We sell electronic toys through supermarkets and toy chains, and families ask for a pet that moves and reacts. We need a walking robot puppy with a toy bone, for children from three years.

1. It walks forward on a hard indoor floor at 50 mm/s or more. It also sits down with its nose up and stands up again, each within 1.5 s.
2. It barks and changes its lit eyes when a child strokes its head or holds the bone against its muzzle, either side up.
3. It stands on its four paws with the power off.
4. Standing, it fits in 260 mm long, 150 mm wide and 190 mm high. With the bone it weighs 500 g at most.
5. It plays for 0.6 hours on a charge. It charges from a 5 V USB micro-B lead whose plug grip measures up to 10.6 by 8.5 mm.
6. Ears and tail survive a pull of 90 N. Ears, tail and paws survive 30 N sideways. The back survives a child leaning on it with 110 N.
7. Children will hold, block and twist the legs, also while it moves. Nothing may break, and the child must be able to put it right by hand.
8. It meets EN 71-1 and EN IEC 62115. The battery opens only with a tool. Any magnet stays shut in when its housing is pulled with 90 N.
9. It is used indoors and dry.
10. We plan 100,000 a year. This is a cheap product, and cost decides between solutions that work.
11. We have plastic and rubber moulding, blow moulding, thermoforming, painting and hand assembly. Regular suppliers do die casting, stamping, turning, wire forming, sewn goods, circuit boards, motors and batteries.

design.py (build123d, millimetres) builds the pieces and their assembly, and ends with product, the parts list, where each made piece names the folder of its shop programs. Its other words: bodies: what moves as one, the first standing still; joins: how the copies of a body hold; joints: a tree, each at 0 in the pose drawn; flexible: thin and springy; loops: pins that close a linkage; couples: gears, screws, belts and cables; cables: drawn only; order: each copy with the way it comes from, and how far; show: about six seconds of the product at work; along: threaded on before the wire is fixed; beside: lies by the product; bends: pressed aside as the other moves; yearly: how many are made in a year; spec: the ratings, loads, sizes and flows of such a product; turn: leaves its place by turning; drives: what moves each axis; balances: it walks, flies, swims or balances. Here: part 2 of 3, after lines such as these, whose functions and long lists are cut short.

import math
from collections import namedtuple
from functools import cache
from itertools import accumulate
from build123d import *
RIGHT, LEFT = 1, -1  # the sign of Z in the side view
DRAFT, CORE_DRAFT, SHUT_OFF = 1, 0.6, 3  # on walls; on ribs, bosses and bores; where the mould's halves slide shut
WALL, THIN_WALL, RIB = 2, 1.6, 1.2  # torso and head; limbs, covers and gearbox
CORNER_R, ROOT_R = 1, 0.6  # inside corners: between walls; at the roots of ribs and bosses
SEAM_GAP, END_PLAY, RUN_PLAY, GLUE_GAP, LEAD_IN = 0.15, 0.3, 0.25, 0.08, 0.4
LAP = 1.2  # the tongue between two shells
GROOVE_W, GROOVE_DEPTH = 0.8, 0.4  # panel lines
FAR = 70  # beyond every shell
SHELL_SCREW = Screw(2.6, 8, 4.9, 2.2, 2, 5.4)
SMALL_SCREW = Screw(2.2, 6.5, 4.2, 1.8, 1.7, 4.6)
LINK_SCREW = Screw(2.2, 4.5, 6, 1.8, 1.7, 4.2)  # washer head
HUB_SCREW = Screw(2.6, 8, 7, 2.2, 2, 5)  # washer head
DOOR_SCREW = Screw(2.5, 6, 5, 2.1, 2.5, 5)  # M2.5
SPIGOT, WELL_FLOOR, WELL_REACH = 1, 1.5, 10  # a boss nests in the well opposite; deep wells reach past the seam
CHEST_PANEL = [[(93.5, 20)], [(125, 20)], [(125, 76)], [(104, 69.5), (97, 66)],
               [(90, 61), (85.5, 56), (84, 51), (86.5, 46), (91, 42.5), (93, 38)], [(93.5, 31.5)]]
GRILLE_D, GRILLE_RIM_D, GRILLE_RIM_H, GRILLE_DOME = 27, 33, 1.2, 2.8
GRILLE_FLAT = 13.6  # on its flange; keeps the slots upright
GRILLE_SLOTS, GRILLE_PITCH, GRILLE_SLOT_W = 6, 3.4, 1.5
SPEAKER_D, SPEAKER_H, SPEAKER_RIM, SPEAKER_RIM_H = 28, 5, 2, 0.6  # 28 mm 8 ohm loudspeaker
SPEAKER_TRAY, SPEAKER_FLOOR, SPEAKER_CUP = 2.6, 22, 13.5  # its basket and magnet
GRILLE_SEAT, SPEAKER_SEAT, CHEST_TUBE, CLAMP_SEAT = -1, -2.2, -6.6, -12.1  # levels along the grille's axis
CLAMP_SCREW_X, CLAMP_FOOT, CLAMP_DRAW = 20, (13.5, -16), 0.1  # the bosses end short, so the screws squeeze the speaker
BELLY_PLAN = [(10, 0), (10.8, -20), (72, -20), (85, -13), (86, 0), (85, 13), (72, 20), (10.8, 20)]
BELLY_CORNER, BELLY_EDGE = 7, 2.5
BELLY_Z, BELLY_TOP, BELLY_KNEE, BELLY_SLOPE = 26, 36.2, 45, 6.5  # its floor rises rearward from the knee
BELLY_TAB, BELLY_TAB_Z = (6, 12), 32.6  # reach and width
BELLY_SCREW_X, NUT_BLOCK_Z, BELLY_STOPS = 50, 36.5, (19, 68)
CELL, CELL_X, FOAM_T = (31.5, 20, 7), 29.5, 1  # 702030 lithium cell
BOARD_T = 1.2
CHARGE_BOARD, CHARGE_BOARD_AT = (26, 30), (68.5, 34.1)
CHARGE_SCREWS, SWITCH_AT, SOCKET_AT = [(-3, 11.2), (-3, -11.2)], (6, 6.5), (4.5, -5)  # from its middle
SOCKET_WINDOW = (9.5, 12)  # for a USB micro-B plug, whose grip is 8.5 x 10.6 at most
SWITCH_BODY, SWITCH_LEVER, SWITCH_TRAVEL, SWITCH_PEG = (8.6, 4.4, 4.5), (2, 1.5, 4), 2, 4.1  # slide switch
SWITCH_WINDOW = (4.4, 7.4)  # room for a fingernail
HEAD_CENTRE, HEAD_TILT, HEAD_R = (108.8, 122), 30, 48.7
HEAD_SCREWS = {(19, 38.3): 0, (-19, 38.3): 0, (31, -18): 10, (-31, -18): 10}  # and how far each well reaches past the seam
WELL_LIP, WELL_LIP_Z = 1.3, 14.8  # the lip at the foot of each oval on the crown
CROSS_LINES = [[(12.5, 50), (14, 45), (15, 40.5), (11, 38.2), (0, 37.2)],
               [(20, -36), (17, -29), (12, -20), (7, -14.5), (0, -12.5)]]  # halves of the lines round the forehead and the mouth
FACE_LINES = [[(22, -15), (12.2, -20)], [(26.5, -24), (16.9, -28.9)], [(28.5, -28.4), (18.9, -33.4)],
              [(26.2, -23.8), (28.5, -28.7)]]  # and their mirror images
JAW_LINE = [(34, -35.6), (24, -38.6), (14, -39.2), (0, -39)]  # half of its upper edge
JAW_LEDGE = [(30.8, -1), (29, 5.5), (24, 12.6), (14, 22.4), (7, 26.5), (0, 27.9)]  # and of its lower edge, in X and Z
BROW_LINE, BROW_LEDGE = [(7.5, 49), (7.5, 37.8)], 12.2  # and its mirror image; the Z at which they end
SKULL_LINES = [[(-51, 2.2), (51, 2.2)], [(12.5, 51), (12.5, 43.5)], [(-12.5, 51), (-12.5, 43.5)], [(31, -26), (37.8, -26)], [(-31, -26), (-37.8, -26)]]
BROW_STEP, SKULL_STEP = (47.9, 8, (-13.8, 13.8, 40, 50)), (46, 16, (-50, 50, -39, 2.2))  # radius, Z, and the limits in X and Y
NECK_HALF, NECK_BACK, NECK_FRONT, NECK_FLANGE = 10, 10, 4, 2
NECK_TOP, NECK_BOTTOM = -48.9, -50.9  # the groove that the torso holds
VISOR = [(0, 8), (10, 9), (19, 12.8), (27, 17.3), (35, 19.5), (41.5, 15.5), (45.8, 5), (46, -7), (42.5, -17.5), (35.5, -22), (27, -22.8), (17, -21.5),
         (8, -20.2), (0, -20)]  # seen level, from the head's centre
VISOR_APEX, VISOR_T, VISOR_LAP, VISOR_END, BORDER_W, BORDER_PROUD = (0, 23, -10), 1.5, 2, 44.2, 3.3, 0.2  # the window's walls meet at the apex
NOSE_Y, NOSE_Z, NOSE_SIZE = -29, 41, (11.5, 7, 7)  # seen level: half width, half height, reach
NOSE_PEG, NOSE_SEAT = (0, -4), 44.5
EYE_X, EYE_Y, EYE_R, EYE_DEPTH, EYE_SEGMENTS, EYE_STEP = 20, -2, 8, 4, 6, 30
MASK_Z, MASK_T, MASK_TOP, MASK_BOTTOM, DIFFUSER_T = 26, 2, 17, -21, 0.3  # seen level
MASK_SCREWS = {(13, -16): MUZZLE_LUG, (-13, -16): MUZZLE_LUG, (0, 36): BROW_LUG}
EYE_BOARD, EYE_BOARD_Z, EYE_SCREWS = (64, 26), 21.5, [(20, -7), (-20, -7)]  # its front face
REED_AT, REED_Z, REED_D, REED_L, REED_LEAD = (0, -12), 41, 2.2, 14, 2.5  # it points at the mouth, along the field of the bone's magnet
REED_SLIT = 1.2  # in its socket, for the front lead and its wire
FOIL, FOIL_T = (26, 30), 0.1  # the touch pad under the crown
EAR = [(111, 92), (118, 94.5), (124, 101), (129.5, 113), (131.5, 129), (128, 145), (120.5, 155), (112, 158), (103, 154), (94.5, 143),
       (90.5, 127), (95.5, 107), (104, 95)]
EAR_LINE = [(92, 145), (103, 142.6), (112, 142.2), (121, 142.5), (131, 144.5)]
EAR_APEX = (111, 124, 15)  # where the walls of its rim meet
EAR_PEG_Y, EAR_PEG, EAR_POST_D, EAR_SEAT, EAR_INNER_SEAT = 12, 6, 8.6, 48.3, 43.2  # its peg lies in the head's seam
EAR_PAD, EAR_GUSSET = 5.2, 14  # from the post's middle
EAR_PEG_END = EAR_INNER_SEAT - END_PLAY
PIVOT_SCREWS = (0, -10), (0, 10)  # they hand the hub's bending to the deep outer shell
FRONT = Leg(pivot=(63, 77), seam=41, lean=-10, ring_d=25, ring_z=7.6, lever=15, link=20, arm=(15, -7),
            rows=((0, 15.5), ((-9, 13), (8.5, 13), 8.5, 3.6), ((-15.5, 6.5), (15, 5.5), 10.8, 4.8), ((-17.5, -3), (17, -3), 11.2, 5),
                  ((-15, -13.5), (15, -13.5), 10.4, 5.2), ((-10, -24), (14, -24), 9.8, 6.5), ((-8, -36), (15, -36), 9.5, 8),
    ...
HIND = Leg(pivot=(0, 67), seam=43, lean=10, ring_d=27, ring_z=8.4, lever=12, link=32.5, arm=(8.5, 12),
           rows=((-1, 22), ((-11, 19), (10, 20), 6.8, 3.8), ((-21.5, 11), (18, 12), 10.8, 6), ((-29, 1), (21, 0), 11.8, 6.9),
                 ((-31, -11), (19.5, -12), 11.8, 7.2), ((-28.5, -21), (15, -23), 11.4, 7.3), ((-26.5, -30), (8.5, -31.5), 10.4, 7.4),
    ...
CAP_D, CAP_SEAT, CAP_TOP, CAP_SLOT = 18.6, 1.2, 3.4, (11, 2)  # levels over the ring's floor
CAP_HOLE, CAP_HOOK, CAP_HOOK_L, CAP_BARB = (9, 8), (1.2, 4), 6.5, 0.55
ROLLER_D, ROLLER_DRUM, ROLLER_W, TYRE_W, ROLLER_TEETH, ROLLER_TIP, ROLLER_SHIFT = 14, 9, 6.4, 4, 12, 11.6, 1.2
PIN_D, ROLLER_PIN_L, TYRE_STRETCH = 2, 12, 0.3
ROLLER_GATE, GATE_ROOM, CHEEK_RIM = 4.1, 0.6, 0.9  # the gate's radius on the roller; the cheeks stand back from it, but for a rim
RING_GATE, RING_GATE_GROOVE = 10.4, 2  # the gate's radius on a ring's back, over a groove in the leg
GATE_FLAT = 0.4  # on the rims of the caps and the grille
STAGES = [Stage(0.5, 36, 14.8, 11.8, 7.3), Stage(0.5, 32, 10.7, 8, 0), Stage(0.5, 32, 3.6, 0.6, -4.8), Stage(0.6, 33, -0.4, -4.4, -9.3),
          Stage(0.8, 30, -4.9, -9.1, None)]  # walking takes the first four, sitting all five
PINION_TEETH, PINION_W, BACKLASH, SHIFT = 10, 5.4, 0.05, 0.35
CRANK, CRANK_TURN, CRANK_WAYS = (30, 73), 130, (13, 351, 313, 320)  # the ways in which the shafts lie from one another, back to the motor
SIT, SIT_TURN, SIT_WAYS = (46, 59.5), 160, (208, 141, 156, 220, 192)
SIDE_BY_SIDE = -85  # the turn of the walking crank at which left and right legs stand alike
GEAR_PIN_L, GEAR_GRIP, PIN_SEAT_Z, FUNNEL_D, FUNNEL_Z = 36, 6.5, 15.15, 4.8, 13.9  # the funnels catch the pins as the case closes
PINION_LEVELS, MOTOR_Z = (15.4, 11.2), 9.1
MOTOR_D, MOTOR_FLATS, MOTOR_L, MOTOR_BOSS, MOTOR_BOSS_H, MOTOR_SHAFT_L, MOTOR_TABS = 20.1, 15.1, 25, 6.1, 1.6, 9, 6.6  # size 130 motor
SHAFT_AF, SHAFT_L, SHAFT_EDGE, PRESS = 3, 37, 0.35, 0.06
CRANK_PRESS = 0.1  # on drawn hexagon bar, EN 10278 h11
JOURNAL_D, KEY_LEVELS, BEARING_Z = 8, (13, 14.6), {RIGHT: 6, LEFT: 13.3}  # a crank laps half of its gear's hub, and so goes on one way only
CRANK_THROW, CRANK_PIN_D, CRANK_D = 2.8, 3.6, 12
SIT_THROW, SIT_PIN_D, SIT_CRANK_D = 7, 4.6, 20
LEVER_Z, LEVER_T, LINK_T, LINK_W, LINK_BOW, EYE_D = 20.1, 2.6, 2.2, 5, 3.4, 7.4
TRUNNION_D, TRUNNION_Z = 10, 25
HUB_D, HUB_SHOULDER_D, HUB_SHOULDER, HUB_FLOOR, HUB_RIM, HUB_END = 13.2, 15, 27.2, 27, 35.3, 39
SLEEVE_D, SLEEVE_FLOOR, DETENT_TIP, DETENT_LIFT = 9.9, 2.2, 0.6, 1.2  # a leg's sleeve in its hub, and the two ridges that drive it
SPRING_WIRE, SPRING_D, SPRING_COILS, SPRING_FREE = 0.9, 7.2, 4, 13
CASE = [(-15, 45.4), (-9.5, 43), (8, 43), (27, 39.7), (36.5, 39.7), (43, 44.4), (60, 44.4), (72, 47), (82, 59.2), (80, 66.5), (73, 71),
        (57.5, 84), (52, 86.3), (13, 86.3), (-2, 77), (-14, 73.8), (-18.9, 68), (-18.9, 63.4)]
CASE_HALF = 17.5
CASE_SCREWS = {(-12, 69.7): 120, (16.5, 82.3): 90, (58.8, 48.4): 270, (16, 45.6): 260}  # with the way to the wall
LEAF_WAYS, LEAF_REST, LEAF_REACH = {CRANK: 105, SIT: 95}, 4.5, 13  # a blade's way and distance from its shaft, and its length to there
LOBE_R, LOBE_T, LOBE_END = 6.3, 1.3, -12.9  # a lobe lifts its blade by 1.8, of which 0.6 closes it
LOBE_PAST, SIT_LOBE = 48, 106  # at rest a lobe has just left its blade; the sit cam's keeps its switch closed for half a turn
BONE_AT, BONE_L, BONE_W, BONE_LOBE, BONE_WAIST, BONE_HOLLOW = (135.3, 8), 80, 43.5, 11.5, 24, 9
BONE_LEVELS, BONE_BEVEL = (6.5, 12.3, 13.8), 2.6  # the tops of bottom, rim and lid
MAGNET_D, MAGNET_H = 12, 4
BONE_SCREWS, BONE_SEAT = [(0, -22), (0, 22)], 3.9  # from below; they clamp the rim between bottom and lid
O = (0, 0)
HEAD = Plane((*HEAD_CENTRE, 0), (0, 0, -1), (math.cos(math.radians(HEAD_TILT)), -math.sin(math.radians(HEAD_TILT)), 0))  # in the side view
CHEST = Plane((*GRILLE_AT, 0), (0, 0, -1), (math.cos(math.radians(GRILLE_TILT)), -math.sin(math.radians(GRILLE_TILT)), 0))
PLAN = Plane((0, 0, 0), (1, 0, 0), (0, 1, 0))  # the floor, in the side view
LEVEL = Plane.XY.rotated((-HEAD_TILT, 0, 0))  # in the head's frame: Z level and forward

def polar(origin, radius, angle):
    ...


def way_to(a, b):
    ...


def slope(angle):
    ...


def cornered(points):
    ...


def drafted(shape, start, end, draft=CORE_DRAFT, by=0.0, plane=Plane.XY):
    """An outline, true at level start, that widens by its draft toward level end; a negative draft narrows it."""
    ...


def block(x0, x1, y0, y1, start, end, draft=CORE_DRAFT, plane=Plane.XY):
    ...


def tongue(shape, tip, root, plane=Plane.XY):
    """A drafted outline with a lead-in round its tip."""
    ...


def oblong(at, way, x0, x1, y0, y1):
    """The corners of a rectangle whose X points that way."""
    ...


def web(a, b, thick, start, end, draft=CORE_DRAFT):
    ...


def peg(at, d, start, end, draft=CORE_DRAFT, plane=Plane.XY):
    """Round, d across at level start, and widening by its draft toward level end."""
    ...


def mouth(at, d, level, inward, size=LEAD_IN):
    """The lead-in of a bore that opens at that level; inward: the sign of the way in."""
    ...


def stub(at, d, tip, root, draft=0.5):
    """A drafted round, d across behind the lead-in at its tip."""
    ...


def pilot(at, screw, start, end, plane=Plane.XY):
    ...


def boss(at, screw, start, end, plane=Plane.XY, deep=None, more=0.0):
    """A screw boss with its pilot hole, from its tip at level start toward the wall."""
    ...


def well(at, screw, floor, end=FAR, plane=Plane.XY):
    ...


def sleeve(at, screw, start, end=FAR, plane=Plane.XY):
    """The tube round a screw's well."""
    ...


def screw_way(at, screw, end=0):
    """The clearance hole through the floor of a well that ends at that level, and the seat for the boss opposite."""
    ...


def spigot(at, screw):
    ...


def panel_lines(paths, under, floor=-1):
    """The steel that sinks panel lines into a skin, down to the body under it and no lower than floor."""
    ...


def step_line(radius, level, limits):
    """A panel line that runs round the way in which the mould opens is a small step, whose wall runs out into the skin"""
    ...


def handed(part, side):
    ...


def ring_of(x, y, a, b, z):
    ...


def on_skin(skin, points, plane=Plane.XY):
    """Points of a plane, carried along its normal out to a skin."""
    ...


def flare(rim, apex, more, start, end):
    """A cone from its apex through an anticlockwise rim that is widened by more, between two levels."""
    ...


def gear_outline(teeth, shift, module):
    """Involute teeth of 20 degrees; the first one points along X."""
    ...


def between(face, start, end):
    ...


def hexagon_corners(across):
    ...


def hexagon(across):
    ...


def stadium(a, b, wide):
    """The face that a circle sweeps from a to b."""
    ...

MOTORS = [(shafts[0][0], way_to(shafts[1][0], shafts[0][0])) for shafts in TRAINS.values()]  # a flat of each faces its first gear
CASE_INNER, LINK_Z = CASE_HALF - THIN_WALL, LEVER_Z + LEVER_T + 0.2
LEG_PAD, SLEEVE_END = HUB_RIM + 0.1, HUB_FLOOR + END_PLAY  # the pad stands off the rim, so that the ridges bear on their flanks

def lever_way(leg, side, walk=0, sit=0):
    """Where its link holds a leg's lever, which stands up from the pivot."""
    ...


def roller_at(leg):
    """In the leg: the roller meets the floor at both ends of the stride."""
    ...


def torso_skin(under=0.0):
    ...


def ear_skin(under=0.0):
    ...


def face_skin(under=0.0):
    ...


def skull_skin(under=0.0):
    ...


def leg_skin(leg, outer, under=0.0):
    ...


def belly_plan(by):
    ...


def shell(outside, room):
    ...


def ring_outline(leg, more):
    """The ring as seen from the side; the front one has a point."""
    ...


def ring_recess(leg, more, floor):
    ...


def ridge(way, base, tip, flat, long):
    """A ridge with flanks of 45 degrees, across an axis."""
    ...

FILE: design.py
def roller_box(leg):
    # The opening in the sole, and the cheek with the slot for the roller's axle, which a step keeps from wandering.
    # Only the rim round the slot touches the roller
    x, y = roller_at(leg)
    half, r = ROLLER_W / 2 + END_PLAY, PIN_D / 2 + 0.1
    opening = block(x - ROLLER_D / 2 - 0.6, x + ROLLER_D / 2 + ROLLER_SHIFT + 0.6, y - 10, y, -1, half + GATE_ROOM, -DRAFT)
    slot = [[polar((x, y), r, a) for a in (90, 135, 180, 225)], [(x, y - r)], [polar((x + ROLLER_SHIFT - 0.1, y), r, a) for a in (-90, -45, 0, 45)],
            [(x + ROLLER_SHIFT - 0.1, y + r)]]
    cheek = (block(x - r - RIB, x + ROLLER_SHIFT + r + RIB, y - 9, y + r + RIB, half + GATE_ROOM, 20)
             + between(stadium((x, y), (x + ROLLER_SHIFT - 0.1, y), 2 * (r + CHEEK_RIM)), half, half + GATE_ROOM))
    return opening, cheek - drafted(slot, half, ROLLER_PIN_L / 2 + END_PLAY, -CORE_DRAFT) - drafted(slot, half, 20, -CORE_DRAFT, 0.35)


@cache
def leg_outside(leg, outer):
    with BuildPart() as outside:
        add(leg_skin(leg, outer))
        if outer:
            opening = Pos(0, 0, -0.1) * roller_box(leg)[0]  # a panel line stops at it
            add([line - opening for line in panel_lines(leg.lines, leg_skin(leg, outer, GROOVE_DEPTH))], mode=Mode.SUBTRACT)
            add(ring_recess(leg, 0.1, leg.ring_z), mode=Mode.SUBTRACT)
            floor = leg.ring_z - GATE_ROOM
            add(peg(O, 2 * RING_GATE + RING_GATE_GROOVE, floor, leg.ring_z, SHUT_OFF)
                - peg(O, 2 * RING_GATE - RING_GATE_GROOVE, floor, leg.ring_z, -SHUT_OFF), mode=Mode.SUBTRACT)
            add([spigot(at, SMALL_SCREW) for at in leg.screws])
        else:
            pad = leg.seam - LEG_PAD  # with the sleeve and the ridges that the spring holds in the hub
            add([peg(O, HUB_D + 1, pad, 2.5, DRAFT), stub(O, SLEEVE_D - 0.14, leg.seam - SLEEVE_END, pad),
                 ridge(lever_way(leg, RIGHT) - leg.lean, pad, leg.seam - HUB_RIM + DETENT_LIFT, DETENT_TIP, HUB_D - 0.6)])
            add([well(at, SMALL_SCREW, SPIGOT + WELL_FLOOR, 25) for at in leg.screws], mode=Mode.SUBTRACT)
    return outside.part


@cache
def leg_room(leg, outer):
    (opening, cheek), (x, y) = roller_box(leg), roller_at(leg)
    with BuildPart() as room:
        add(leg_skin(leg, outer, THIN_WALL))
        add(opening)
        add(cheek, mode=Mode.SUBTRACT)
        if outer:
            add(ring_recess(leg, RIB, leg.ring_z - THIN_WALL), mode=Mode.SUBTRACT)
            catch = x + ROLLER_TIP / 2 + 0.4  # the edge that stops the roller when the leg pushes back
            add(drafted(cornered([(catch, y - 0.3), (catch + 1.5, y - 0.9), (30, y - 0.9), (30, y + 0.9), (catch + 1.5, y + 0.9), (catch, y + 0.3)]),
                        TYRE_W - ROLLER_W / 2 + 0.6, 20), mode=Mode.SUBTRACT)
            add([boss(at, SMALL_SCREW, 0, 20) for at in leg.screws], mode=Mode.SUBTRACT)
            hook_tip = leg.ring_z + CAP_SEAT - CAP_HOOK_L
            add(block(-CAP_HOLE[0] / 2 - RIB, CAP_HOLE[0] / 2 + RIB, -CAP_HOLE[1] / 2 - RIB, CAP_HOLE[1] / 2 + RIB, hook_tip + 1.6, leg.ring_z),
                mode=Mode.SUBTRACT)
            add(block(-CAP_HOLE[0] / 2, CAP_HOLE[0] / 2, -CAP_HOLE[1] / 2, CAP_HOLE[1] / 2, hook_tip + 1, leg.ring_z + 1,
                      -CORE_DRAFT))  # takes the cap's hooks, and passes the spring and its screw
        else:
            end = leg.seam - SLEEVE_END
            add([peg(O, SLEEVE_D + 0.4, 0.5, 12), web(*PIVOT_SCREWS, THIN_WALL, 1.2, 12)], mode=Mode.SUBTRACT)
            add([peg(O, SPRING_D + 0.3, end - SLEEVE_FLOOR, 0), peg(O, HUB_SCREW.boss + 0.5, end - SLEEVE_FLOOR - 1, end + 0.5, 0)])
            add([sleeve(at, SMALL_SCREW, 0, 25) for at in leg.screws], mode=Mode.SUBTRACT)
            add([way for at in leg.screws for way in screw_way(at, SMALL_SCREW)])
    return room.part


@cache
def leg_shell(leg, outer):
    return shell(leg_outside(leg, outer), leg_room(leg, outer))


def leg_half(leg, outer, side):
    with BuildPart() as half:
        add(handed(leg_shell(leg, outer), side if outer else -side))
    return half.part


def make_front_right_outer():
    return leg_half(FRONT, True, RIGHT)


def make_front_right_inner():
    return leg_half(FRONT, False, RIGHT)


def make_front_left_outer():
    return leg_half(FRONT, True, LEFT)


def make_front_left_inner():
    return leg_half(FRONT, False, LEFT)


def make_hind_right_outer():
    return leg_half(HIND, True, RIGHT)


def make_hind_right_inner():
    return leg_half(HIND, False, RIGHT)


def make_hind_left_outer():
    return leg_half(HIND, True, LEFT)


def make_hind_left_inner():
    return leg_half(HIND, False, LEFT)


def pivot_ring(leg):
    rim = leg.ring_d / 2
    with BuildPart() as ring:
        extrude(ring_outline(leg, 0), amount=CAP_TOP)
        with BuildSketch(Plane.XZ):  # its face falls away from the cap
            Polygon((CAP_D / 2 + 0.7, CAP_TOP), (rim + 0.5, CAP_TOP - 0.9), (30, CAP_TOP - 1.3), (30, CAP_TOP + 1),
                    (CAP_D / 2 + 0.7, CAP_TOP + 1), align=None)
        revolve(axis=Axis.Z, mode=Mode.SUBTRACT)
        add(peg((0, 0), CAP_D + 0.2, CAP_SEAT, CAP_TOP, DRAFT), mode=Mode.SUBTRACT)  # the cap holds it down by this ledge
        Hole(CAP_D / 2 - 2)
    return ring.part


def make_front_ring():
    return pivot_ring(FRONT)


def make_hind_ring():
    return pivot_ring(HIND)


def make_pivot_cap():
    thick, wide = CAP_HOOK
    out, top = CAP_HOLE[0] / 2 - 0.05, CAP_TOP - CAP_SEAT
    with BuildPart() as cap:
        with BuildSketch(Plane.XZ):
            with BuildLine():
                Polyline((0, top + 0.8), (0, 0), (CAP_D / 2, 0), (CAP_D / 2 - 0.05, top - 0.5), (CAP_D / 2 - 0.5, top))
                TangentArc((0, top + 0.8), (CAP_D / 2 - 0.5, top), tangent=(1, 0))
            make_face()
        revolve(axis=Axis.Z)
        add(block(-CAP_D / 2, CAP_D / 2, CAP_D / 2 - GATE_FLAT, CAP_D, 0, top, DRAFT), mode=Mode.SUBTRACT)
        with BuildSketch(Plane.XY.offset(top - 0.9)):
            SlotOverall(*CAP_SLOT)
        extrude(amount=2, mode=Mode.SUBTRACT)
        with BuildSketch(Plane.XZ):  # two snap hooks, whose barbs slope back so that a blade prises the cap off its screw
            Polygon((out - thick, 0.1), (out - thick, -CAP_HOOK_L), (out - 0.1, -CAP_HOOK_L), (out + CAP_BARB, 0.9 - CAP_HOOK_L),
                    (out + CAP_BARB, 1.3 - CAP_HOOK_L), (out, 1.6 - CAP_HOOK_L), (out, 0.1), align=None)
            mirror(about=Plane.YZ)
        extrude(amount=wide / 2, both=True)
    return cap.part


def make_roller():
    # A drum for the tyre and a toothed wheel that the leg's catch stops
    with BuildPart() as roller:
        with BuildSketch():
            Polygon(*(polar((0, 0), r, (k + share) * 360 / ROLLER_TEETH) for k in range(ROLLER_TEETH)
                      for share, r in ((0.2, ROLLER_TIP / 2 - 1), (0.4, ROLLER_TIP / 2), (0.6, ROLLER_TIP / 2),
                                       (0.8, ROLLER_TIP / 2 - 1))), align=None)
        extrude(amount=ROLLER_W - TYRE_W)
        Cylinder(ROLLER_DRUM / 2, ROLLER_W, align=(Align.CENTER, Align.CENTER, Align.MIN))
        chamfer(roller.edges().group_by(Axis.Z)[-1], 0.4)
        Hole(PIN_D / 2 - PRESS / 2)
    return roller.part


def make_tyre():
    with BuildPart() as tyre:
        Cylinder(ROLLER_D / 2, TYRE_W, align=(Align.CENTER, Align.CENTER, Align.MIN))
        fillet(tyre.edges().filter_by(GeomType.CIRCLE), 0.8)
        Hole((ROLLER_DRUM - TYRE_STRETCH) / 2)
    return tyre.part


# Head. The skull is drawn bulging toward +Z like the face, and then turned over by its mirror image.


@cache
def window(more):
    half = [*reversed(VISOR), *((-x, y) for x, y in VISOR[1:-1])]
    return flare(on_skin(face_skin(), half, LEVEL), VISOR_APEX, more, 3, 58)


def neck(reach):
    # The neck with its two flanges, and the way for the cables through it
    wide, far = NECK_HALF + NECK_FLANGE, reach + NECK_FLANGE
    steel = [block(-wide, wide, NECK_TOP, -45, 0, far, -CORE_DRAFT),
             block(-NECK_HALF, NECK_HALF, NECK_BOTTOM - 1, NECK_TOP + 1, 0, reach, -CORE_DRAFT),
             block(-wide, wide, -FAR, NECK_BOTTOM, 0, far, -CORE_DRAFT) & block(-FAR, FAR, NECK_BOTTOM - WALL, 0, 0, far, -SHUT_OFF)]
    return steel, block(THIN_WALL - NECK_HALF, NECK_HALF - THIN_WALL, NECK_BOTTOM - 4, -42, -2, reach - THIN_WALL, -CORE_DRAFT)


def ear_seats():
    # Pads outside and inside the seam, and the square notches through them
    pads, ribs, notches, half = [], [], [], EAR_PEG / 2 + 0.1
    for side in (1, -1):
        pads.append(block(*sorted((side * 45, side * EAR_SEAT)), EAR_PEG_Y - EAR_PAD, EAR_PEG_Y + EAR_PAD, 0, EAR_PAD, -SHUT_OFF))
        ribs.append(tongue(oblong((0, EAR_PEG_Y), 0, *sorted((side * EAR_INNER_SEAT, side * 52)), -EAR_PAD, EAR_PAD), 0, 22))
        notches.append(block(*sorted((side * 40, side * 54)), EAR_PEG_Y - half, EAR_PEG_Y + half, -2, half, 0))
    return pads, ribs, notches


def tie(at, thick, start):
    """The rib from a boss out to the wall."""
    way = way_to((0, 0), at)
    return web(polar(at, 1.8, way), polar((0, 0), HEAD_R + 1, way), thick, start, 40)


def across(half):
    return [*half, *((-x, y) for x, y in half[-2::-1])]


def both_sides(lines):
    return [[(side * x, y) for x, y in line] for line in lines for side in (1, -1)]


def jaw_line():
    """Where the skin is steep, a panel line's lower wall is a level ledge; an upright one would leave a feather edge"""
    upper, lower = across(JAW_LINE), across(JAW_LEDGE)[::-1]
    behind = drafted([upper[:-1], upper[-1:], [(-40, -55)], [(40, -55)]], -2, 40, 0.1)
    above = drafted([lower[:-1], lower[-1:], [(45, -1)], [(45, 45)], [(-45, 45)], [(-45, -1)]], 30, 60, 0, plane=Plane.XZ)
    return (behind & above).cut(face_skin(GROOVE_DEPTH))


@cache
def face_outside():
    lines = [*map(across, CROSS_LINES), *both_sides(FACE_LINES)]
    with BuildPart() as outside:
        add(face_skin())
        add(window(GLUE_GAP) - face_skin(WALL + 0.5), mode=Mode.SUBTRACT)
        add([*panel_lines(lines, face_skin(GROOVE_DEPTH)), *panel_lines(both_sides([BROW_LINE]), face_skin(GROOVE_DEPTH), BROW_LEDGE), jaw_line(),
             step_line(*BROW_STEP)], mode=Mode.SUBTRACT)
        add([*neck(NECK_FRONT)[0], *ear_seats()[0]])
        add(peg(NOSE_PEG, SMALL_SCREW.boss + SEAM_GAP, NOSE_SEAT + WELL_FLOOR, FAR), mode=Mode.SUBTRACT)
    return outside.part


def reed_socket():
    # It takes the front half of the reed switch, whose glass stops on its floor
    bore = REED_D + RUN_PLAY
    with BuildPart() as socket:
        add(peg(REED_AT, REED_D + 2 * RIB, REED_Z, 58))
        add([peg(REED_AT, bore, REED_Z, REED_Z + REED_L / 2, -CORE_DRAFT), mouth(REED_AT, bore, REED_Z, 1),
             drafted(oblong(REED_AT, 270, -REED_SLIT / 2, bore + RIB, -REED_SLIT / 2, REED_SLIT / 2), REED_Z, 58, -CORE_DRAFT)], mode=Mode.SUBTRACT)
    return socket.part


@cache
def face_room():
    notches = ear_seats()[2]
    with BuildPart() as room:
        add(face_skin(WALL))
        add([reed_socket(), *(tie(at, RIB, reach + 1) for at, reach in HEAD_SCREWS.items()),
             *(boss(at, SHELL_SCREW, reach, 45) for at, reach in HEAD_SCREWS.items()),
             *(boss(at, SMALL_SCREW, lug.seat, 58) for at, lug in MASK_SCREWS.items()),
             peg(NOSE_PEG, SMALL_SCREW.boss + 2 * RIB + SEAM_GAP, NOSE_SEAT, 58)], mode=Mode.SUBTRACT)
        add([peg((0, 0), 2 * HEAD_R - WALL + 0.25, -1, LAP + 0.2, -DRAFT) - peg((0, 0), 2 * HEAD_R - 2 * WALL - 0.8, -2, 3, 0),  # groove
             *notches, neck(NECK_FRONT)[1], peg(NOSE_PEG, SMALL_SCREW.d + 0.3, NOSE_SEAT - 1, NOSE_SEAT + WELL_FLOOR + 0.5, 0)])
    return room.part


def make_face_shell():
    return shell(face_outside(), face_room())


def skull_wells():
    return [well(at, SHELL_SCREW, WELL_FLOOR - reach, 45) for at, reach in HEAD_SCREWS.items()]


def well_lip(at):
    """A crown's well leaves the skin at a flat angle; a round-nosed pin beside it takes off the feather edge"""
    with BuildPart() as lip:
        add(well(polar(at, WELL_LIP, way_to(O, at)), SHELL_SCREW, WELL_LIP_Z, 45))
        fillet(lip.edges().sort_by(Axis.Z)[0], SHELL_SCREW.head / 2)
    return lip.part


@cache
def skull_outside():
    with BuildPart() as outside:
        add(skull_skin())
        add([*panel_lines(SKULL_LINES, skull_skin(GROOVE_DEPTH)), step_line(*SKULL_STEP)], mode=Mode.SUBTRACT)
        add([*neck(NECK_BACK)[0], *ear_seats()[0], peg((0, 0), 2 * HEAD_R - WALL - 0.4, 0, -LAP, -DRAFT)])  # the last is the tongue
        add([sleeve(at, SHELL_SCREW, -reach, 1) for at, reach in HEAD_SCREWS.items() if reach])
        add([*skull_wells(), *(well_lip(at) for at, reach in HEAD_SCREWS.items() if not reach)], mode=Mode.SUBTRACT)
    return handed(outside.part, LEFT)


@cache
def skull_room():
    _, ribs, notches = ear_seats()
    with BuildPart() as room:
        add([skull_skin(WALL), peg((0, 0), 2 * HEAD_R - 2 * WALL, 0, -12, CORE_DRAFT)])
        add([*ribs, *(tie(at, RIB if reach else 4, 0) for at, reach in HEAD_SCREWS.items()),
             *(sleeve(at, SHELL_SCREW, -reach, 45) for at, reach in HEAD_SCREWS.items())], mode=Mode.SUBTRACT)
        add([*notches, neck(NECK_BACK)[1], *(peg(at, SHELL_SCREW.d + 0.3, -reach - 0.5, WELL_FLOOR + 0.5 - reach, 0)
                                             for at, reach in HEAD_SCREWS.items())])
    return handed(room.part, LEFT)


def make_skull():
    return shell(skull_outside(), skull_room())


def inlay(outside, reach):
    """A piece that is cut out of a skin: reach is all that the mould's core leaves free."""
    with BuildPart() as piece:
        add(outside)
        add(reach, mode=Mode.INTERSECT)
    return piece.part


def visor_bodies():
    under = WALL + GLUE_GAP
    lap = window(VISOR_LAP) & block(-VISOR_END, VISOR_END, -FAR, FAR, 0, FAR, 0)  # behind the window, with a flat for the gate at each end
    return face_skin(under), lap - face_skin(under + VISOR_T)


def make_visor():
    return inlay(*visor_bodies())


def border_bodies():
    return face_skin(-BORDER_PROUD) - (window(-BORDER_W) - face_skin(WALL + 0.5)), window(0) - face_skin(WALL)


def make_border():
    return inlay(*border_bodies())


def nose_skin(under=0.0):
    wide, high, reach = (size - under for size in NOSE_SIZE)
    return LEVEL.location * Solid.make_loft([ring_of(0, NOSE_Y, wide * math.cos(t), high * math.cos(t), NOSE_Z + reach * math.sin(t))
                                             for t in map(math.radians, range(-46, 87, 12))])


def make_nose():
    with BuildPart() as nose:
        add(nose_skin())
        add(nose_skin(THIN_WALL), mode=Mode.SUBTRACT)
        add(face_skin(-GLUE_GAP), mode=Mode.SUBTRACT)
        add(boss(NOSE_PEG, SMALL_SCREW, NOSE_SEAT + WELL_FLOOR, NOSE_SEAT + 13, deep=7.5) & nose_skin(THIN_WALL / 2).fuse(face_skin()))
    return nose.part


EAR_POST = tuple(HEAD.from_local_coords((0, EAR_PEG_Y, 0)))[:2]


@cache
def ear_bodies():
    square = cornered([polar(EAR_POST, EAR_PEG / math.sqrt(2), 45 - HEAD_TILT + 90 * k) for k in range(4)])
    with BuildPart() as post:
        add(web(polar(EAR_POST, EAR_GUSSET, 90), polar(EAR_POST, EAR_GUSSET, 270), RIB, EAR_SEAT, FAR)
            & peg(EAR_POST, EAR_POST_D - 2, EAR_SEAT + 2, FAR, 40))  # two gussets
        add([stub(EAR_POST, EAR_POST_D + 2 * LEAD_IN, EAR_SEAT, FAR), drafted(square, EAR_PEG_END, EAR_SEAT)])
        add(pilot(EAR_POST, SHELL_SCREW, EAR_PEG_END - 1, FAR), mode=Mode.SUBTRACT)
    rim = on_skin(ear_skin(), EAR)
    outside = ear_skin() - (Part(panel_lines([EAR_LINE], ear_skin(GROOVE_DEPTH))) & flare(rim, EAR_APEX, 0.1, 40, 68))  # the line stops at the rim
    return outside, flare(rim, EAR_APEX, 0, 40, 68) - (ear_skin(WALL) - post.part)


@cache
def ear(side):
    return inlay(*ear_bodies()) if side == RIGHT else handed(ear(RIGHT), side)


def make_ear_right():
    return ear(RIGHT)


def make_ear_left():
    return ear(LEFT)


def eye_segments():
    """The middle of each lit segment's eye, and the way in which the segment lies from there."""
    return [((side * EYE_X, EYE_Y), 90 + (k - (EYE_SEGMENTS - 1) / 2) * EYE_STEP) for side in (1, -1) for k in range(EYE_SEGMENTS)]


def mask_lug(at):
    """Where a screw meets the mask's lug, seen level, and the lug's section."""
    seat, _, edge = MASK_SCREWS[at]
    out = math.copysign(1, edge)
    (middle, _), (tip, face) = (tuple(LEVEL.to_local_coords(Vector(0, at[1] + y, seat - z)))[1:] for y, z in ((0, THIN_WALL / 2), (3.6 * out, 0)))
    rise, thick = (edge - tip) * slope(HEAD_TILT), THIN_WALL / math.cos(math.radians(HEAD_TILT))
    return middle, [(tip, face - thick), (edge, face + rise - thick), (edge - out, MASK_Z), (edge - out, MASK_Z + MASK_T),
                    (edge, face + rise), (tip, face)]


def make_eye_mask():
    """Drawn level. Only its lit windows show through the visor."""
    radius = math.sqrt((HEAD_R - WALL - VISOR_T - 0.8) ** 2 - (MASK_Z + MASK_T) ** 2)
    with BuildPart() as mask:
        with BuildSketch(Plane.XY.offset(MASK_Z)):
            Circle(radius)
            with Locations((0, (MASK_TOP + MASK_BOTTOM) / 2)):
                Rectangle(2 * radius + 2, MASK_TOP - MASK_BOTTOM, mode=Mode.INTERSECT)
            for at, way in eye_segments():
                corners = [polar(at, r, way + turn * (EYE_STEP / 2 - math.degrees(0.5 / r)))
                           for r, turn in ((EYE_R - EYE_DEPTH / 2, -1), (EYE_R + EYE_DEPTH / 2, -1),
                                           (EYE_R + EYE_DEPTH / 2, 1), (EYE_R - EYE_DEPTH / 2, 1))]
                Polygon(*corners, align=None, mode=Mode.SUBTRACT)
        extrude(amount=MASK_T)
        add([boss(at, SMALL_SCREW, EYE_BOARD_Z, MASK_Z) for at in EYE_SCREWS])
        add([pilot(at, SMALL_SCREW, EYE_BOARD_Z, MASK_Z + MASK_T) for at in EYE_SCREWS], mode=Mode.SUBTRACT)
        for at, lug in MASK_SCREWS.items():
            y, section = mask_lug(at)
            add(Solid.extrude(Face(Wire.make_polygon([(at[0] - lug.wide / 2, *p) for p in section])), (lug.wide, 0, 0)))
            add(between(stadium((at[0], y - 0.7), (at[0], y + 0.7), SMALL_SCREW.d + 0.4), 0, FAR), mode=Mode.SUBTRACT)
    return mask.part


DIFFUSER = 2 * (EYE_X + EYE_R + 3), EYE_R + 5


def make_diffuser():
    with BuildPart() as diffuser:
        with BuildSketch():
            RectangleRounded(*DIFFUSER, 3)
        extrude(amount=DIFFUSER_T)
    return diffuser.part


def bare_board(size, holes, corner=2):
    with BuildPart() as board:
        with BuildSketch():
            RectangleRounded(*size, corner)
            for at, d in holes:
                with Locations(at):
                    Circle(d / 2, mode=Mode.SUBTRACT)
        extrude(amount=BOARD_T)
    return board.part


EYE_HOLES = [((x, y - EYE_Y), SMALL_SCREW.d + 0.3) for x, y in EYE_SCREWS]


def make_eye_board():
    return bare_board(EYE_BOARD, EYE_HOLES)


def make_touch_foil():
    with BuildPart() as foil:
        add(skull_skin(WALL + 0.03) - skull_skin(WALL + 0.03 + FOIL_T))
        Box(*FOIL, 2 * FAR, mode=Mode.INTERSECT)
    return foil.part


def make_reed_switch():
    with BuildPart() as reed:
        Cylinder(REED_D / 2, REED_L)
        fillet(reed.edges().filter_by(GeomType.CIRCLE), 0.7)
        Cylinder(0.25, REED_L + 2 * REED_LEAD)
    return reed.part


# Chest, in its own frame: Z is the grille's axis, X points to the left


def both_halves(half):
    return CHEST.to_local_coords(half.fuse(handed(half, LEFT)))


@cache
def chest_bodies():
    right = Solid.make_box(200, 200, FAR, Plane((0, 0, 0)))
    with BuildPart() as outside:
        add(both_halves(torso_skin()))
        add(peg((0, 0), GRILLE_RIM_D, CHEST_TUBE, GRILLE_RIM_H, -DRAFT))
        add(peg((0, 0), GRILLE_D + 0.2, GRILLE_SEAT, 5, 0), mode=Mode.SUBTRACT)
    with BuildPart() as reach:
        add(both_halves(drafted(CHEST_PANEL, 0, 36, -CORE_DRAFT)))
        add(both_halves(torso_skin(WALL) & right), mode=Mode.SUBTRACT)
        add([peg((0, 0), GRILLE_RIM_D - 1, CHEST_TUBE, 3, DRAFT),
             *(boss((x, 0), SMALL_SCREW, CLAMP_SEAT + CLAMP_DRAW, -2.6, deep=5) for x in (-CLAMP_SCREW_X, CLAMP_SCREW_X))])
        lug = block(-8, 8, GRILLE_FLAT + 0.1, GRILLE_RIM_D / 2, SPEAKER_SEAT + 0.1, 0)
        add([peg((0, 0), SPEAKER_D + 1.2, GRILLE_SEAT, CHEST_TUBE - 1, DRAFT) - lug,
             *(pilot((x, 0), SMALL_SCREW, CLAMP_SEAT + CLAMP_DRAW, CLAMP_SEAT + 5.1) for x in (-CLAMP_SCREW_X, CLAMP_SCREW_X))], mode=Mode.SUBTRACT)
    return outside.part, reach.part


def make_chest_panel():
    return inlay(*chest_bodies())

def make_grille():
    rim, flange = GRILLE_D / 2, SPEAKER_D / 2 + 0.45
    with BuildPart() as grille:
        with BuildSketch(Plane.XZ):
            with BuildLine():
                TangentArc((0, GRILLE_DOME), (rim - 0.05, GRILLE_RIM_H), tangent=(1, 0))
                Polyline((rim - 0.05, GRILLE_RIM_H), (rim, GRILLE_SEAT), (flange, GRILLE_SEAT), (flange, SPEAKER_SEAT), (rim - 1.5, SPEAKER_SEAT),
                         (rim - 1.55, GRILLE_RIM_H - 1.2))
                TangentArc((0, GRILLE_DOME - THIN_WALL), (rim - 1.55, GRILLE_RIM_H - 1.2), tangent=(1, 0))
                Line((0, GRILLE_DOME - THIN_WALL), (0, GRILLE_DOME))
            make_face()
        revolve(axis=Axis.Z)
        add([block(-rim, rim, GRILLE_FLAT, GRILLE_D, SPEAKER_SEAT, 0, 0), block(flange - GATE_FLAT, GRILLE_D, -rim, rim, SPEAKER_SEAT, 0, 0)],
            mode=Mode.SUBTRACT)
        for k in range(GRILLE_SLOTS):
            x = (k - (GRILLE_SLOTS - 1) / 2) * GRILLE_PITCH
            y = math.sqrt((rim - 3.2) ** 2 - x ** 2)
            add(between(stadium((x, -y), (x, y), GRILLE_SLOT_W), GRILLE_SEAT, 5), mode=Mode.SUBTRACT)
    return grille.part


SPEAKER_BACK = SPEAKER_SEAT - SPEAKER_RIM_H - 0.5


def clamp_openings():
    """The bore, which centres the speaker's basket, and the notch that clears the yoke's screw, with blunt tips between them."""
    (wide, low), bore = CLAMP_FOOT, SPEAKER_D - 4.45
    return [peg((0, 0), bore, SPEAKER_BACK, CLAMP_SEAT - 3),
            *(block(-x, x, bore / 2 - y, -low, CLAMP_SEAT + 1, CLAMP_SEAT - 3, SHUT_OFF) for x, y in ((wide, 0.4), (6, 2)))]


def make_speaker_clamp():
    # Its ring presses the speaker's rim on the grille, and its foot stands behind the torso's ribs
    (wide, low), back, lugs = CLAMP_FOOT, CLAMP_SEAT - THIN_WALL, [(-CLAMP_SCREW_X, 0), (CLAMP_SCREW_X, 0)]
    with BuildPart() as clamp:
        with BuildSketch(Plane.XY.offset(back)):
            Circle(SPEAKER_D / 2 + 1)
            SlotCenterToCenter(2 * CLAMP_SCREW_X, 7)
            with Locations((0, low + 4)):
                RectangleRounded(2 * wide, 8, 1)
        extrude(amount=THIN_WALL)
        add([peg((0, 0), SPEAKER_D - 0.2, SPEAKER_BACK, CLAMP_SEAT), *(peg(at, 5.4, back - 0.4, back, 0) for at in lugs)])
        add([*clamp_openings(), *(peg(at, SMALL_SCREW.d + 0.3, back - 1, CLAMP_SEAT, 0) for at in lugs)], mode=Mode.SUBTRACT)
    return clamp.part


def make_speaker():
    with BuildPart() as speaker:  # gasket, cone, basket and magnet cup
        with BuildSketch(Plane.XZ):
            rim, back = SPEAKER_D / 2, -SPEAKER_RIM_H - 0.5
            Polygon((0, -1.2), (0, -SPEAKER_H), (SPEAKER_CUP / 2, -SPEAKER_H), (SPEAKER_CUP / 2, -SPEAKER_TRAY - 0.5),
                    (SPEAKER_FLOOR / 2 + 0.4, -SPEAKER_TRAY - 0.5), (rim - 2.3, back), (rim, back), (rim, 0),
                    (rim - SPEAKER_RIM, 0), (rim - SPEAKER_RIM, -SPEAKER_RIM_H), (0.36 * SPEAKER_CUP, -1.9), align=None)
        revolve(axis=Axis.Z)
        with Locations((0, -(SPEAKER_FLOOR + SPEAKER_CUP) / 4, -SPEAKER_TRAY - 0.8)):
            Box(5, 3.6, 0.6)  # solder pads
    return speaker.part


# Belly panel, drawn as it stands: X forward, Y to the left, Z up


def belly_floor(x):
    return BELLY_Z + max(BELLY_KNEE - x, 0) * slope(BELLY_SLOPE)


def belly_body(under, top):
    with BuildPart() as body:
        extrude(PLAN.to_local_coords(belly_plan(under)).moved(Location((0, 0, top))), amount=top - 20, dir=(0, 0, -1), taper=DRAFT)
        with BuildSketch(Plane.XZ) as side:
            Polygon(*((x, belly_floor(x) + under) for x in (0, BELLY_KNEE, 100)), (100, 40), (0, 40), align=None)
            fillet(side.vertices().sort_by_distance((BELLY_KNEE, BELLY_Z))[0], 20 - under)
        extrude(amount=30, both=True, mode=Mode.INTERSECT)
        low = [e for e in body.edges() if all(abs(p.Z - belly_floor(p.X) - under) < 0.1 for p in (e @ 0, e @ 1))]
        fillet([e for e in low if abs((e @ 0).Y - (e @ 1).Y) < 35], BELLY_EDGE - under)
    return body.part


def on_charge_board(at):
    return CHARGE_BOARD_AT[0] + at[0], at[1]


BELLY_WELL_FLOOR = NUT_BLOCK_Z - THIN_WALL


def belly_well():
    return well((BELLY_SCREW_X, 0), DOOR_SCREW, BELLY_WELL_FLOOR, BELLY_Z - 1)


def belly_windows():
    (x, y), (long, wide) = on_charge_board(SOCKET_AT), SOCKET_WINDOW
    with BuildSketch() as windows:
        with Locations((x, y)):
            RectangleRounded(long, wide, 2)
        with Locations(on_charge_board(SWITCH_AT)):
            RectangleRounded(*SWITCH_WINDOW, 1)
    return [between(face, BELLY_Z - 1, BELLY_Z + THIN_WALL) for face in windows.faces()]


def make_belly_panel():
    floor, (long, wide, _), level = BELLY_Z + THIN_WALL - 0.5, CELL, CHARGE_BOARD_AT[1]
    in_wall = belly_body(THIN_WALL / 2, BELLY_TOP)
    ribs = [*(web((CELL_X - long / 2 + 4, y), (CELL_X + long / 2 - 4, y), RIB, BELLY_TOP - 1, floor)
              for y in (-wide / 2 - RIB, wide / 2 + RIB)),  # the cell's pocket
            sleeve((BELLY_SCREW_X, 0), DOOR_SCREW, BELLY_TOP, floor),
            *(boss(on_charge_board(at), SMALL_SCREW, level, floor) for at in CHARGE_SCREWS),
            web(on_charge_board((CHARGE_BOARD[0] / 2 - 1, 0)), on_charge_board((20, 0)), RIB, level, floor)]
    with BuildPart() as panel:
        add(belly_body(0, BELLY_TOP))
        add(belly_body(THIN_WALL, BELLY_TOP), mode=Mode.SUBTRACT)
        add([rib & in_wall for rib in ribs])
        fillet(panel.edges(Select.NEW).filter_by(lambda edge: edge.center().Z < level - 0.1), ROOT_R)
        reach, half, rear = BELLY_TAB[0], BELLY_TAB[1] / 2, BELLY_PLAN[0][0]
        add([block(rear - reach, rear + 1, -half, half, BELLY_TAB_Z, BELLY_TAB_Z + THIN_WALL, 0),
             sleeve((BELLY_SCREW_X, 0), DOOR_SCREW, NUT_BLOCK_Z, BELLY_TOP)])
        add([belly_well(), peg((BELLY_SCREW_X, 0), DOOR_SCREW.d + 0.3, BELLY_WELL_FLOOR, NUT_BLOCK_Z, 0), *belly_windows()], mode=Mode.SUBTRACT)
    return panel.part


def make_cell():
    long, wide, thick = CELL
    with BuildPart() as cell:
        Box(long - 4.5, wide, thick, align=(Align.MAX, Align.CENTER, Align.MIN))
        fillet(cell.edges().filter_by(Axis.X), 2)
        with Locations((0, 0, thick / 2)):
            Box(4.5, wide - 1.5, 3.6, align=(Align.MIN, Align.CENTER, Align.CENTER))  # its protection board
    return cell.part


def make_foam_tape():
    with BuildPart() as tape:
        Box(CELL[0] - 6.5, CELL[1] - 4, FOAM_T, align=(Align.MAX, Align.CENTER, Align.MAX))
    return tape.part


SWITCH_PINS = {0: 0.9, -SWITCH_TRAVEL: 0.9, SWITCH_TRAVEL: 0.9, -SWITCH_PEG: 1.5, SWITCH_PEG: 1.5}  # along the switch, with their holes
CHARGE_HOLES = [(at, SMALL_SCREW.d + 0.3) for at in CHARGE_SCREWS]
SWITCH_HOLES = [((SWITCH_AT[0], SWITCH_AT[1] + along), d) for along, d in SWITCH_PINS.items()]
CHARGE_CORNER = 6


def make_charge_board():
    return bare_board(CHARGE_BOARD, CHARGE_HOLES + SWITCH_HOLES, CHARGE_CORNER)


def make_switch_body():
    long, wide, high = SWITCH_BODY
    with BuildPart() as body:
        Box(long, wide, high, align=(Align.CENTER, Align.CENTER, Align.MIN))
        with Locations((0, 0, high)):
            Box(SWITCH_LEVER[0] + SWITCH_TRAVEL + 0.1, SWITCH_LEVER[1] + 0.1, 2, mode=Mode.SUBTRACT)
        for x, hole in SWITCH_PINS.items():
            with Locations((x, 0, 0)):
                Box(*((0.6, 0.4) if hole < 1 else (0.3, 1.1)), 2.6, align=(Align.CENTER, Align.CENTER, Align.MAX))
    return body.part


def make_switch_lever():
    long, wide, high = SWITCH_LEVER
    with BuildPart() as lever:
        with Locations((-SWITCH_TRAVEL / 2, 0, SWITCH_BODY[2] - 0.95)):
            Box(long, wide, high + 0.95, align=(Align.CENTER, Align.CENTER, Align.MIN))
    return lever.part


# Bone


def bone_outline(by, z):
    """Four lobes, with hollows between them at the ends and along the waist."""
    lobe, far = (BONE_W / 2 - BONE_LOBE, BONE_L / 2 - BONE_LOBE), BONE_LOBE + BONE_HOLLOW
    flank = (BONE_WAIST / 2 + BONE_HOLLOW, lobe[1] - math.sqrt(far ** 2 - (BONE_WAIST / 2 + BONE_HOLLOW - lobe[0]) ** 2))
    end = (0, lobe[1] + math.sqrt(far ** 2 - lobe[0] ** 2))
    first, last = way_to(lobe, flank), way_to(lobe, end)
    waist = [polar(flank, BONE_HOLLOW + by, way) for way in (180, 180 + first / 2, 180 + first)]
    knuckle = [polar(lobe, BONE_LOBE - by, way) for way in (first, (first + last) / 2, last)]
    edges = []
    for u, v in ((1, 1), (-1, 1), (-1, -1), (1, -1)):
        edges += [Edge.make_three_point_arc(*((u * x, v * y, z) for x, y in arc)) for arc in (waist, knuckle)]
    for u in (1, -1):
        (x, y), (tip, top) = waist[0], knuckle[-1]
        edges += [Edge.make_line((u * x, -y, z), (u * x, y, z)),
                  Edge.make_three_point_arc((tip, u * top, z), (0, u * (end[1] - BONE_HOLLOW - by), z), (-tip, u * top, z))]
    return Wire(edges)


def bone_body(*levels):
    """Through levels of (height, inset of the outline)."""
    return Solid.make_loft([bone_outline(by, z) for z, by in levels], ruled=True)


def bone_hollow():
    return bone_body((THIN_WALL, 3.4), (3, 2.7), (BONE_LEVELS[0] + LAP, 2.6))


def bone_wells():
    return [well(at, SMALL_SCREW, BONE_SEAT - WELL_FLOOR, 0) for at in BONE_SCREWS]


def make_bone_bottom():
    top = BONE_LEVELS[0]
    with BuildPart() as bottom:
        add(bone_body((0, 2.6), (0.7, 1.3), (2.2, 0.3), (top, 0.1)))
        add(bone_body((top, THIN_WALL + 0.1), (top + LAP, THIN_WALL + 0.15)))  # tongue
        add(bone_hollow(), mode=Mode.SUBTRACT)
        for at in BONE_SCREWS:
            add(sleeve(at, SMALL_SCREW, BONE_SEAT + SPIGOT, THIN_WALL))
            add([peg(at, SMALL_SCREW.d + 0.3, 0, top, 0), peg(at, SMALL_SCREW.boss + RUN_PLAY, BONE_SEAT, top)], mode=Mode.SUBTRACT)
        add(bone_wells(), mode=Mode.SUBTRACT)
        add(peg((0, 0), MAGNET_D + 2 * RIB + 0.2, THIN_WALL + MAGNET_H, THIN_WALL)
            - peg((0, 0), MAGNET_D + 0.2, THIN_WALL, top + 2))  # the magnet's pocket
    return bottom.part


def make_bone_rim():
    low, top, _ = BONE_LEVELS
    with BuildPart() as rim:
        add(bone_body((low, 0), (top - BONE_BEVEL, 0.1), (top, BONE_BEVEL)))
        add(bone_body((low, THIN_WALL), (top - BONE_BEVEL - 0.6, THIN_WALL + 0.1), (top - 1.2, BONE_BEVEL + 1.4), (top, BONE_BEVEL + 1.45)),
            mode=Mode.SUBTRACT)
    return rim.part


def make_bone_lid():
    _, low, top = BONE_LEVELS
    with BuildPart() as lid:
        add(bone_body((low, BONE_BEVEL + 0.1), (low + 0.6, BONE_BEVEL + 0.4), (top, BONE_BEVEL + 2.2)))
        add(bone_body((low - LAP, BONE_BEVEL + 1.6), (low, BONE_BEVEL + 1.55))
            - bone_body((low - LAP, BONE_BEVEL + 2.6), (low, BONE_BEVEL + 2.65)))  # tongue
        add(peg((0, 0), MAGNET_D - 3, THIN_WALL + MAGNET_H + 0.1, low)
            - peg((0, 0), MAGNET_D - 3 - 2 * RIB, 0, low, -CORE_DRAFT))  # keeps the magnet down
        add([boss(at, SMALL_SCREW, BONE_SEAT, low) for at in BONE_SCREWS])
    return lid.part


def make_magnet():
    with BuildPart() as magnet:
        Cylinder(MAGNET_D / 2, MAGNET_H, align=(Align.CENTER, Align.CENTER, Align.MIN))
        chamfer(magnet.edges().filter_by(GeomType.CIRCLE), 0.2)
    return magnet.part


# Drive: each piece is drawn about its own axis, at its level in the side view

HEX_BORE, CRANK_BORE = SHAFT_AF - PRESS / 2, SHAFT_AF - CRANK_PRESS
LINK_BOSS_Z = LINK_Z + LINK_T + 0.2
CRANK_BACK, CRANK_FACE = CASE_HALF + END_PLAY, LEVER_Z - END_PLAY


def make_pinion():
    with BuildPart() as pinion:
        add(between(gear_outline(PINION_TEETH, SHIFT, STAGES[0].module), *PINION_LEVELS))
        Hole((PIN_D - PRESS) / 2, CASE_HALF)
    return pinion.part


def wheel(stage):
    return between(gear_outline(stage.teeth, -SHIFT, stage.module), stage.back, stage.face)


def dish(stage, hub_d, level, inward):
    """What thins a wheel's web, from one of its faces."""
    floor = level + inward * (stage.face - stage.back) / 3
    return peg(O, stage.module * (stage.teeth - 4) - 2.6, level, floor, -3) - peg(O, hub_d, level, floor, 3)


def cluster(number):
    stage, module = STAGES[number], STAGES[number + 1].module
    _, _, face, back, end = stage
    with BuildPart() as gear:
        add(wheel(stage))
        add(dish(stage, module * (PINION_TEETH + 4), back, 1), mode=Mode.SUBTRACT)
        add(between(gear_outline(PINION_TEETH, SHIFT, module), end, min(end + PINION_W, back)))
        if back - end > PINION_W + 0.1:
            add(peg(O, module * (PINION_TEETH + 2.6), end + PINION_W, back, DRAFT))
        Hole((PIN_D - PRESS) / 2, CASE_HALF)
        add(peg(O, PIN_D, face - GEAR_GRIP, end, DRAFT), mode=Mode.SUBTRACT)  # a lead-in for the pin
    return gear.part


def make_first_gear():
    return cluster(0)


def make_second_gear():
    return cluster(1)


def make_third_gear():
    return cluster(2)


def make_fourth_gear():
    return cluster(3)


def crank_gear(stage, lobe):
    """Its long hub stands in the case's bearings, and is keyed to a crank at each end. Its lobe works a position switch."""
    key, end = KEY_LEVELS
    with BuildPart() as gear:
        add(wheel(stage))
        add(dish(stage, JOURNAL_D + 1, stage.face, -1), mode=Mode.SUBTRACT)
        add([*(stub(O, JOURNAL_D, side * end, stage.face) for side in (RIGHT, LEFT)), tongue(lobe, LOBE_END, stage.back)])
        for side in (RIGHT, LEFT):
            grip = stage.face + side * GEAR_GRIP / 2  # from there on the bore widens, as a lead-in
            add([between(hexagon(HEX_BORE), stage.face, grip), drafted(cornered(hexagon_corners(HEX_BORE)), grip, side * end),
                 block(-0.05, JOURNAL_D, -JOURNAL_D, JOURNAL_D, side * key, side * end, 0)], mode=Mode.SUBTRACT)
    return gear.part


def make_output_gear():
    way = LEAF_WAYS[CRANK] + LOBE_PAST - SIDE_BY_SIDE - CRANK_TURN
    return crank_gear(STAGES[3], oblong(O, way, JOURNAL_D / 2 - 1, LOBE_R, 0, LOBE_T))


def make_sit_cam():
    start = LEAF_WAYS[SIT] + LOBE_PAST - SIT_TURN
    outer, inner = ([polar(O, r, start + SIT_LOBE * k / 8) for k in range(9)] for r in (LOBE_R, LOBE_R - LOBE_T + 0.2))
    return crank_gear(STAGES[4], [outer[:-1], outer[-1:], inner[:0:-1], inner[:1]])


def make_crank_shaft():
    end, out = SHAFT_L / 2, SHAFT_AF / 2 + SHAFT_EDGE
    with BuildPart() as shaft:
        add(between(hexagon(SHAFT_AF), -end, end))
        with BuildSketch(Plane.XZ):  # a lead-in at each end
            Polygon((out - 2 * SHAFT_EDGE, end), (out, end - 2 * SHAFT_EDGE), (out, end), align=None)
            mirror(about=Plane.XZ)
        revolve(axis=Axis.Z, mode=Mode.SUBTRACT)
    return shaft.part


def crank(d, pin):
    key, end = KEY_LEVELS
    with BuildPart() as piece:
        add([stub(O, JOURNAL_D, key, CRANK_BACK), peg(O, d, CRANK_BACK, CRANK_FACE, 0), pin])
        add([block(-JOURNAL_D, 0.05, -JOURNAL_D, JOURNAL_D, key, end + GATE_ROOM, 0),  # the lap, clear of the gate on the gear's key
             between(hexagon(CRANK_BORE), key, SHAFT_L / 2 + 0.1)], mode=Mode.SUBTRACT)
    return piece.part


def make_crank():
    """Turned over for the left side, its pin stands opposite."""
    return crank(CRANK_D, stub((0, -CRANK_THROW), CRANK_PIN_D, LEVER_Z + LEVER_T, CRANK_FACE, 0))


def make_sit_crank():
    """Turned over for the left side, its pin stands in line."""
    at = (SIT_THROW, 0)
    return crank(SIT_CRANK_D, stub(at, SIT_PIN_D - 0.05, LINK_BOSS_Z, CRANK_FACE) - peg(at, LINK_SCREW.pilot, CRANK_FACE, LINK_BOSS_Z, 0))


def link_boss(at):
    return peg(at, LINK_SCREW.boss, LEVER_Z, LINK_BOSS_Z, 0), peg(at, LINK_SCREW.pilot, LEVER_Z, LINK_BOSS_Z, 0)


def rocker(side):
    """Drawn about the sit crank's pin, with its slot along X."""
    near, far = (math.dist(CRANK, SIT) + way * (CRANK_THROW + SIT_THROW + 0.2) for way in (-1, 1))
    bosses, pilots = zip(*(link_boss(leg.arm) for leg in (FRONT, HIND)))
    with BuildPart() as lever:
        with BuildSketch(Plane.XY.offset(LEVER_Z)):
            Polygon((-0.6, 0), FRONT.arm, (far - 0.3, 0), HIND.arm, align=None)
            offset(amount=EYE_D / 2 - 0.2)
            add(stadium((near, 0), (far, 0), CRANK_PIN_D + 0.2), mode=Mode.SUBTRACT)
        extrude(amount=LEVER_T)
        add([*bosses, peg(O, SIT_PIN_D + 2.8, LEVER_Z, LINK_Z + LINK_T, 0)])
        add([*pilots, peg(O, SIT_PIN_D + RUN_PLAY, LEVER_Z, LINK_BOSS_Z, 0)], mode=Mode.SUBTRACT)
    return handed(lever.part, side)


def make_rocker_right():
    return rocker(RIGHT)


def make_rocker_left():
    return rocker(LEFT)


def link(leg):
    with BuildPart() as bar:
        with BuildSketch(Plane.XY.offset(LINK_Z)):
            if leg is HIND:  # bowed, to pass over the hub
                SlotArc(Edge.make_three_point_arc(O, (leg.link / 2, -LINK_BOW), (leg.link, 0)), LINK_W)
            else:
                add(stadium(O, (leg.link, 0), LINK_W))
            with Locations(O, (leg.link, 0)):
                Circle(EYE_D / 2)
                Circle((LINK_SCREW.boss + 0.2) / 2, mode=Mode.SUBTRACT)
        extrude(amount=LINK_T)
    return bar.part


def make_front_link():
    return link(FRONT)


def make_hind_link():
    return link(HIND)


def hub(leg):
    """It turns on the gearbox's trunnion and in the torso's collar; its lever lies along X. The leg's sleeve stands in its cup, and
    a spring on its post holds the leg's ridges in the two notches of its rim. A leg that is forced rides out of them, and clicks back."""
    post, hole = link_boss((leg.lever, 0))
    with BuildPart() as piece:
        with BuildSketch(Plane.XY.offset(LEVER_Z)):
            add(stadium(O, (leg.lever, 0), EYE_D))
        extrude(amount=LEVER_T)
        add([post, stub(O, HUB_D, HUB_RIM, HUB_SHOULDER), *(peg(O, HUB_SHOULDER_D, LEVER_Z + LEVER_T, z, -0.5) for z in (CRANK_BACK, HUB_SHOULDER))])
        add([hole, peg(O, TRUNNION_D + RUN_PLAY, TRUNNION_Z + END_PLAY, CRANK_BACK, 0.5), mouth(O, TRUNNION_D + RUN_PLAY, CRANK_BACK, 1),
             peg(O, SLEEVE_D + 0.2, HUB_RIM, HUB_FLOOR, -0.5), ridge(0, HUB_RIM, HUB_RIM - DETENT_LIFT - 0.1, DETENT_TIP - 0.2, 2 * HUB_D)],
            mode=Mode.SUBTRACT)
        add(peg(O, HUB_SCREW.boss, HUB_END, HUB_FLOOR, 0.5) - pilot(O, HUB_SCREW, HUB_END, HUB_FLOOR))
    return piece.part


def make_front_hub():
    return hub(FRONT)


def make_hind_hub():
    return hub(HIND)


SPRING_SEAT = SLEEVE_END + SLEEVE_FLOOR
SPRING_L = HUB_END - SPRING_SEAT


def make_clutch_spring():
    with BuildPart() as spring:
        Cylinder(SPRING_D / 2, SPRING_L, align=(Align.CENTER, Align.CENTER, Align.MIN))
        Hole(SPRING_D / 2 - SPRING_WIRE)
    return spring.part


def case_pins(side):
    """What the mould's cavity forms below the gearbox's outer face, drawn for the right side."""
    if side == RIGHT:
        return [*(peg(at, MOTOR_BOSS + 1, MOTOR_Z + MOTOR_BOSS_H + 0.2, CASE_HALF, SHUT_OFF) for at, _ in MOTORS),
                *(peg(at, SMALL_SCREW.d + 0.2, 6, CASE_HALF) for at in CASE_SCREWS)]
    return [well(at, SMALL_SCREW, SPIGOT + WELL_FLOOR, CASE_HALF) for at in CASE_SCREWS]


def motor_seat(at, way):
    """In the right half; it is cut away where the first gear meets the pinion."""
    first, bore = STAGES[0], MOTOR_BOSS + 0.2
    gear = polar(at, -first.module * (PINION_TEETH + first.teeth) / 2, way)
    return peg(at, MOTOR_BOSS + 4, MOTOR_Z, CASE_INNER).cut(peg(at, bore, 0, CASE_INNER, 0), mouth(at, bore, MOTOR_Z, 1),
                                                           peg(gear, first.module * (first.teeth + 3), CASE_INNER, 0))


def motor_rib(at, way):
    """In the left half, beside a motor's flat."""
    flat = MOTOR_FLATS / 2 + 0.15
    return tongue(oblong(at, way, flat, flat + RIB + 0.2, -4, 4), 8, CASE_INNER)


def case_room():
    with BuildPart() as room:
        add(drafted(cornered(CASE), 0, CASE_INNER, -CORE_DRAFT, THIN_WALL - 0.2))
        fillet(room.edges().group_by(Axis.Z)[-1], THIN_WALL / 2)
    return room.part
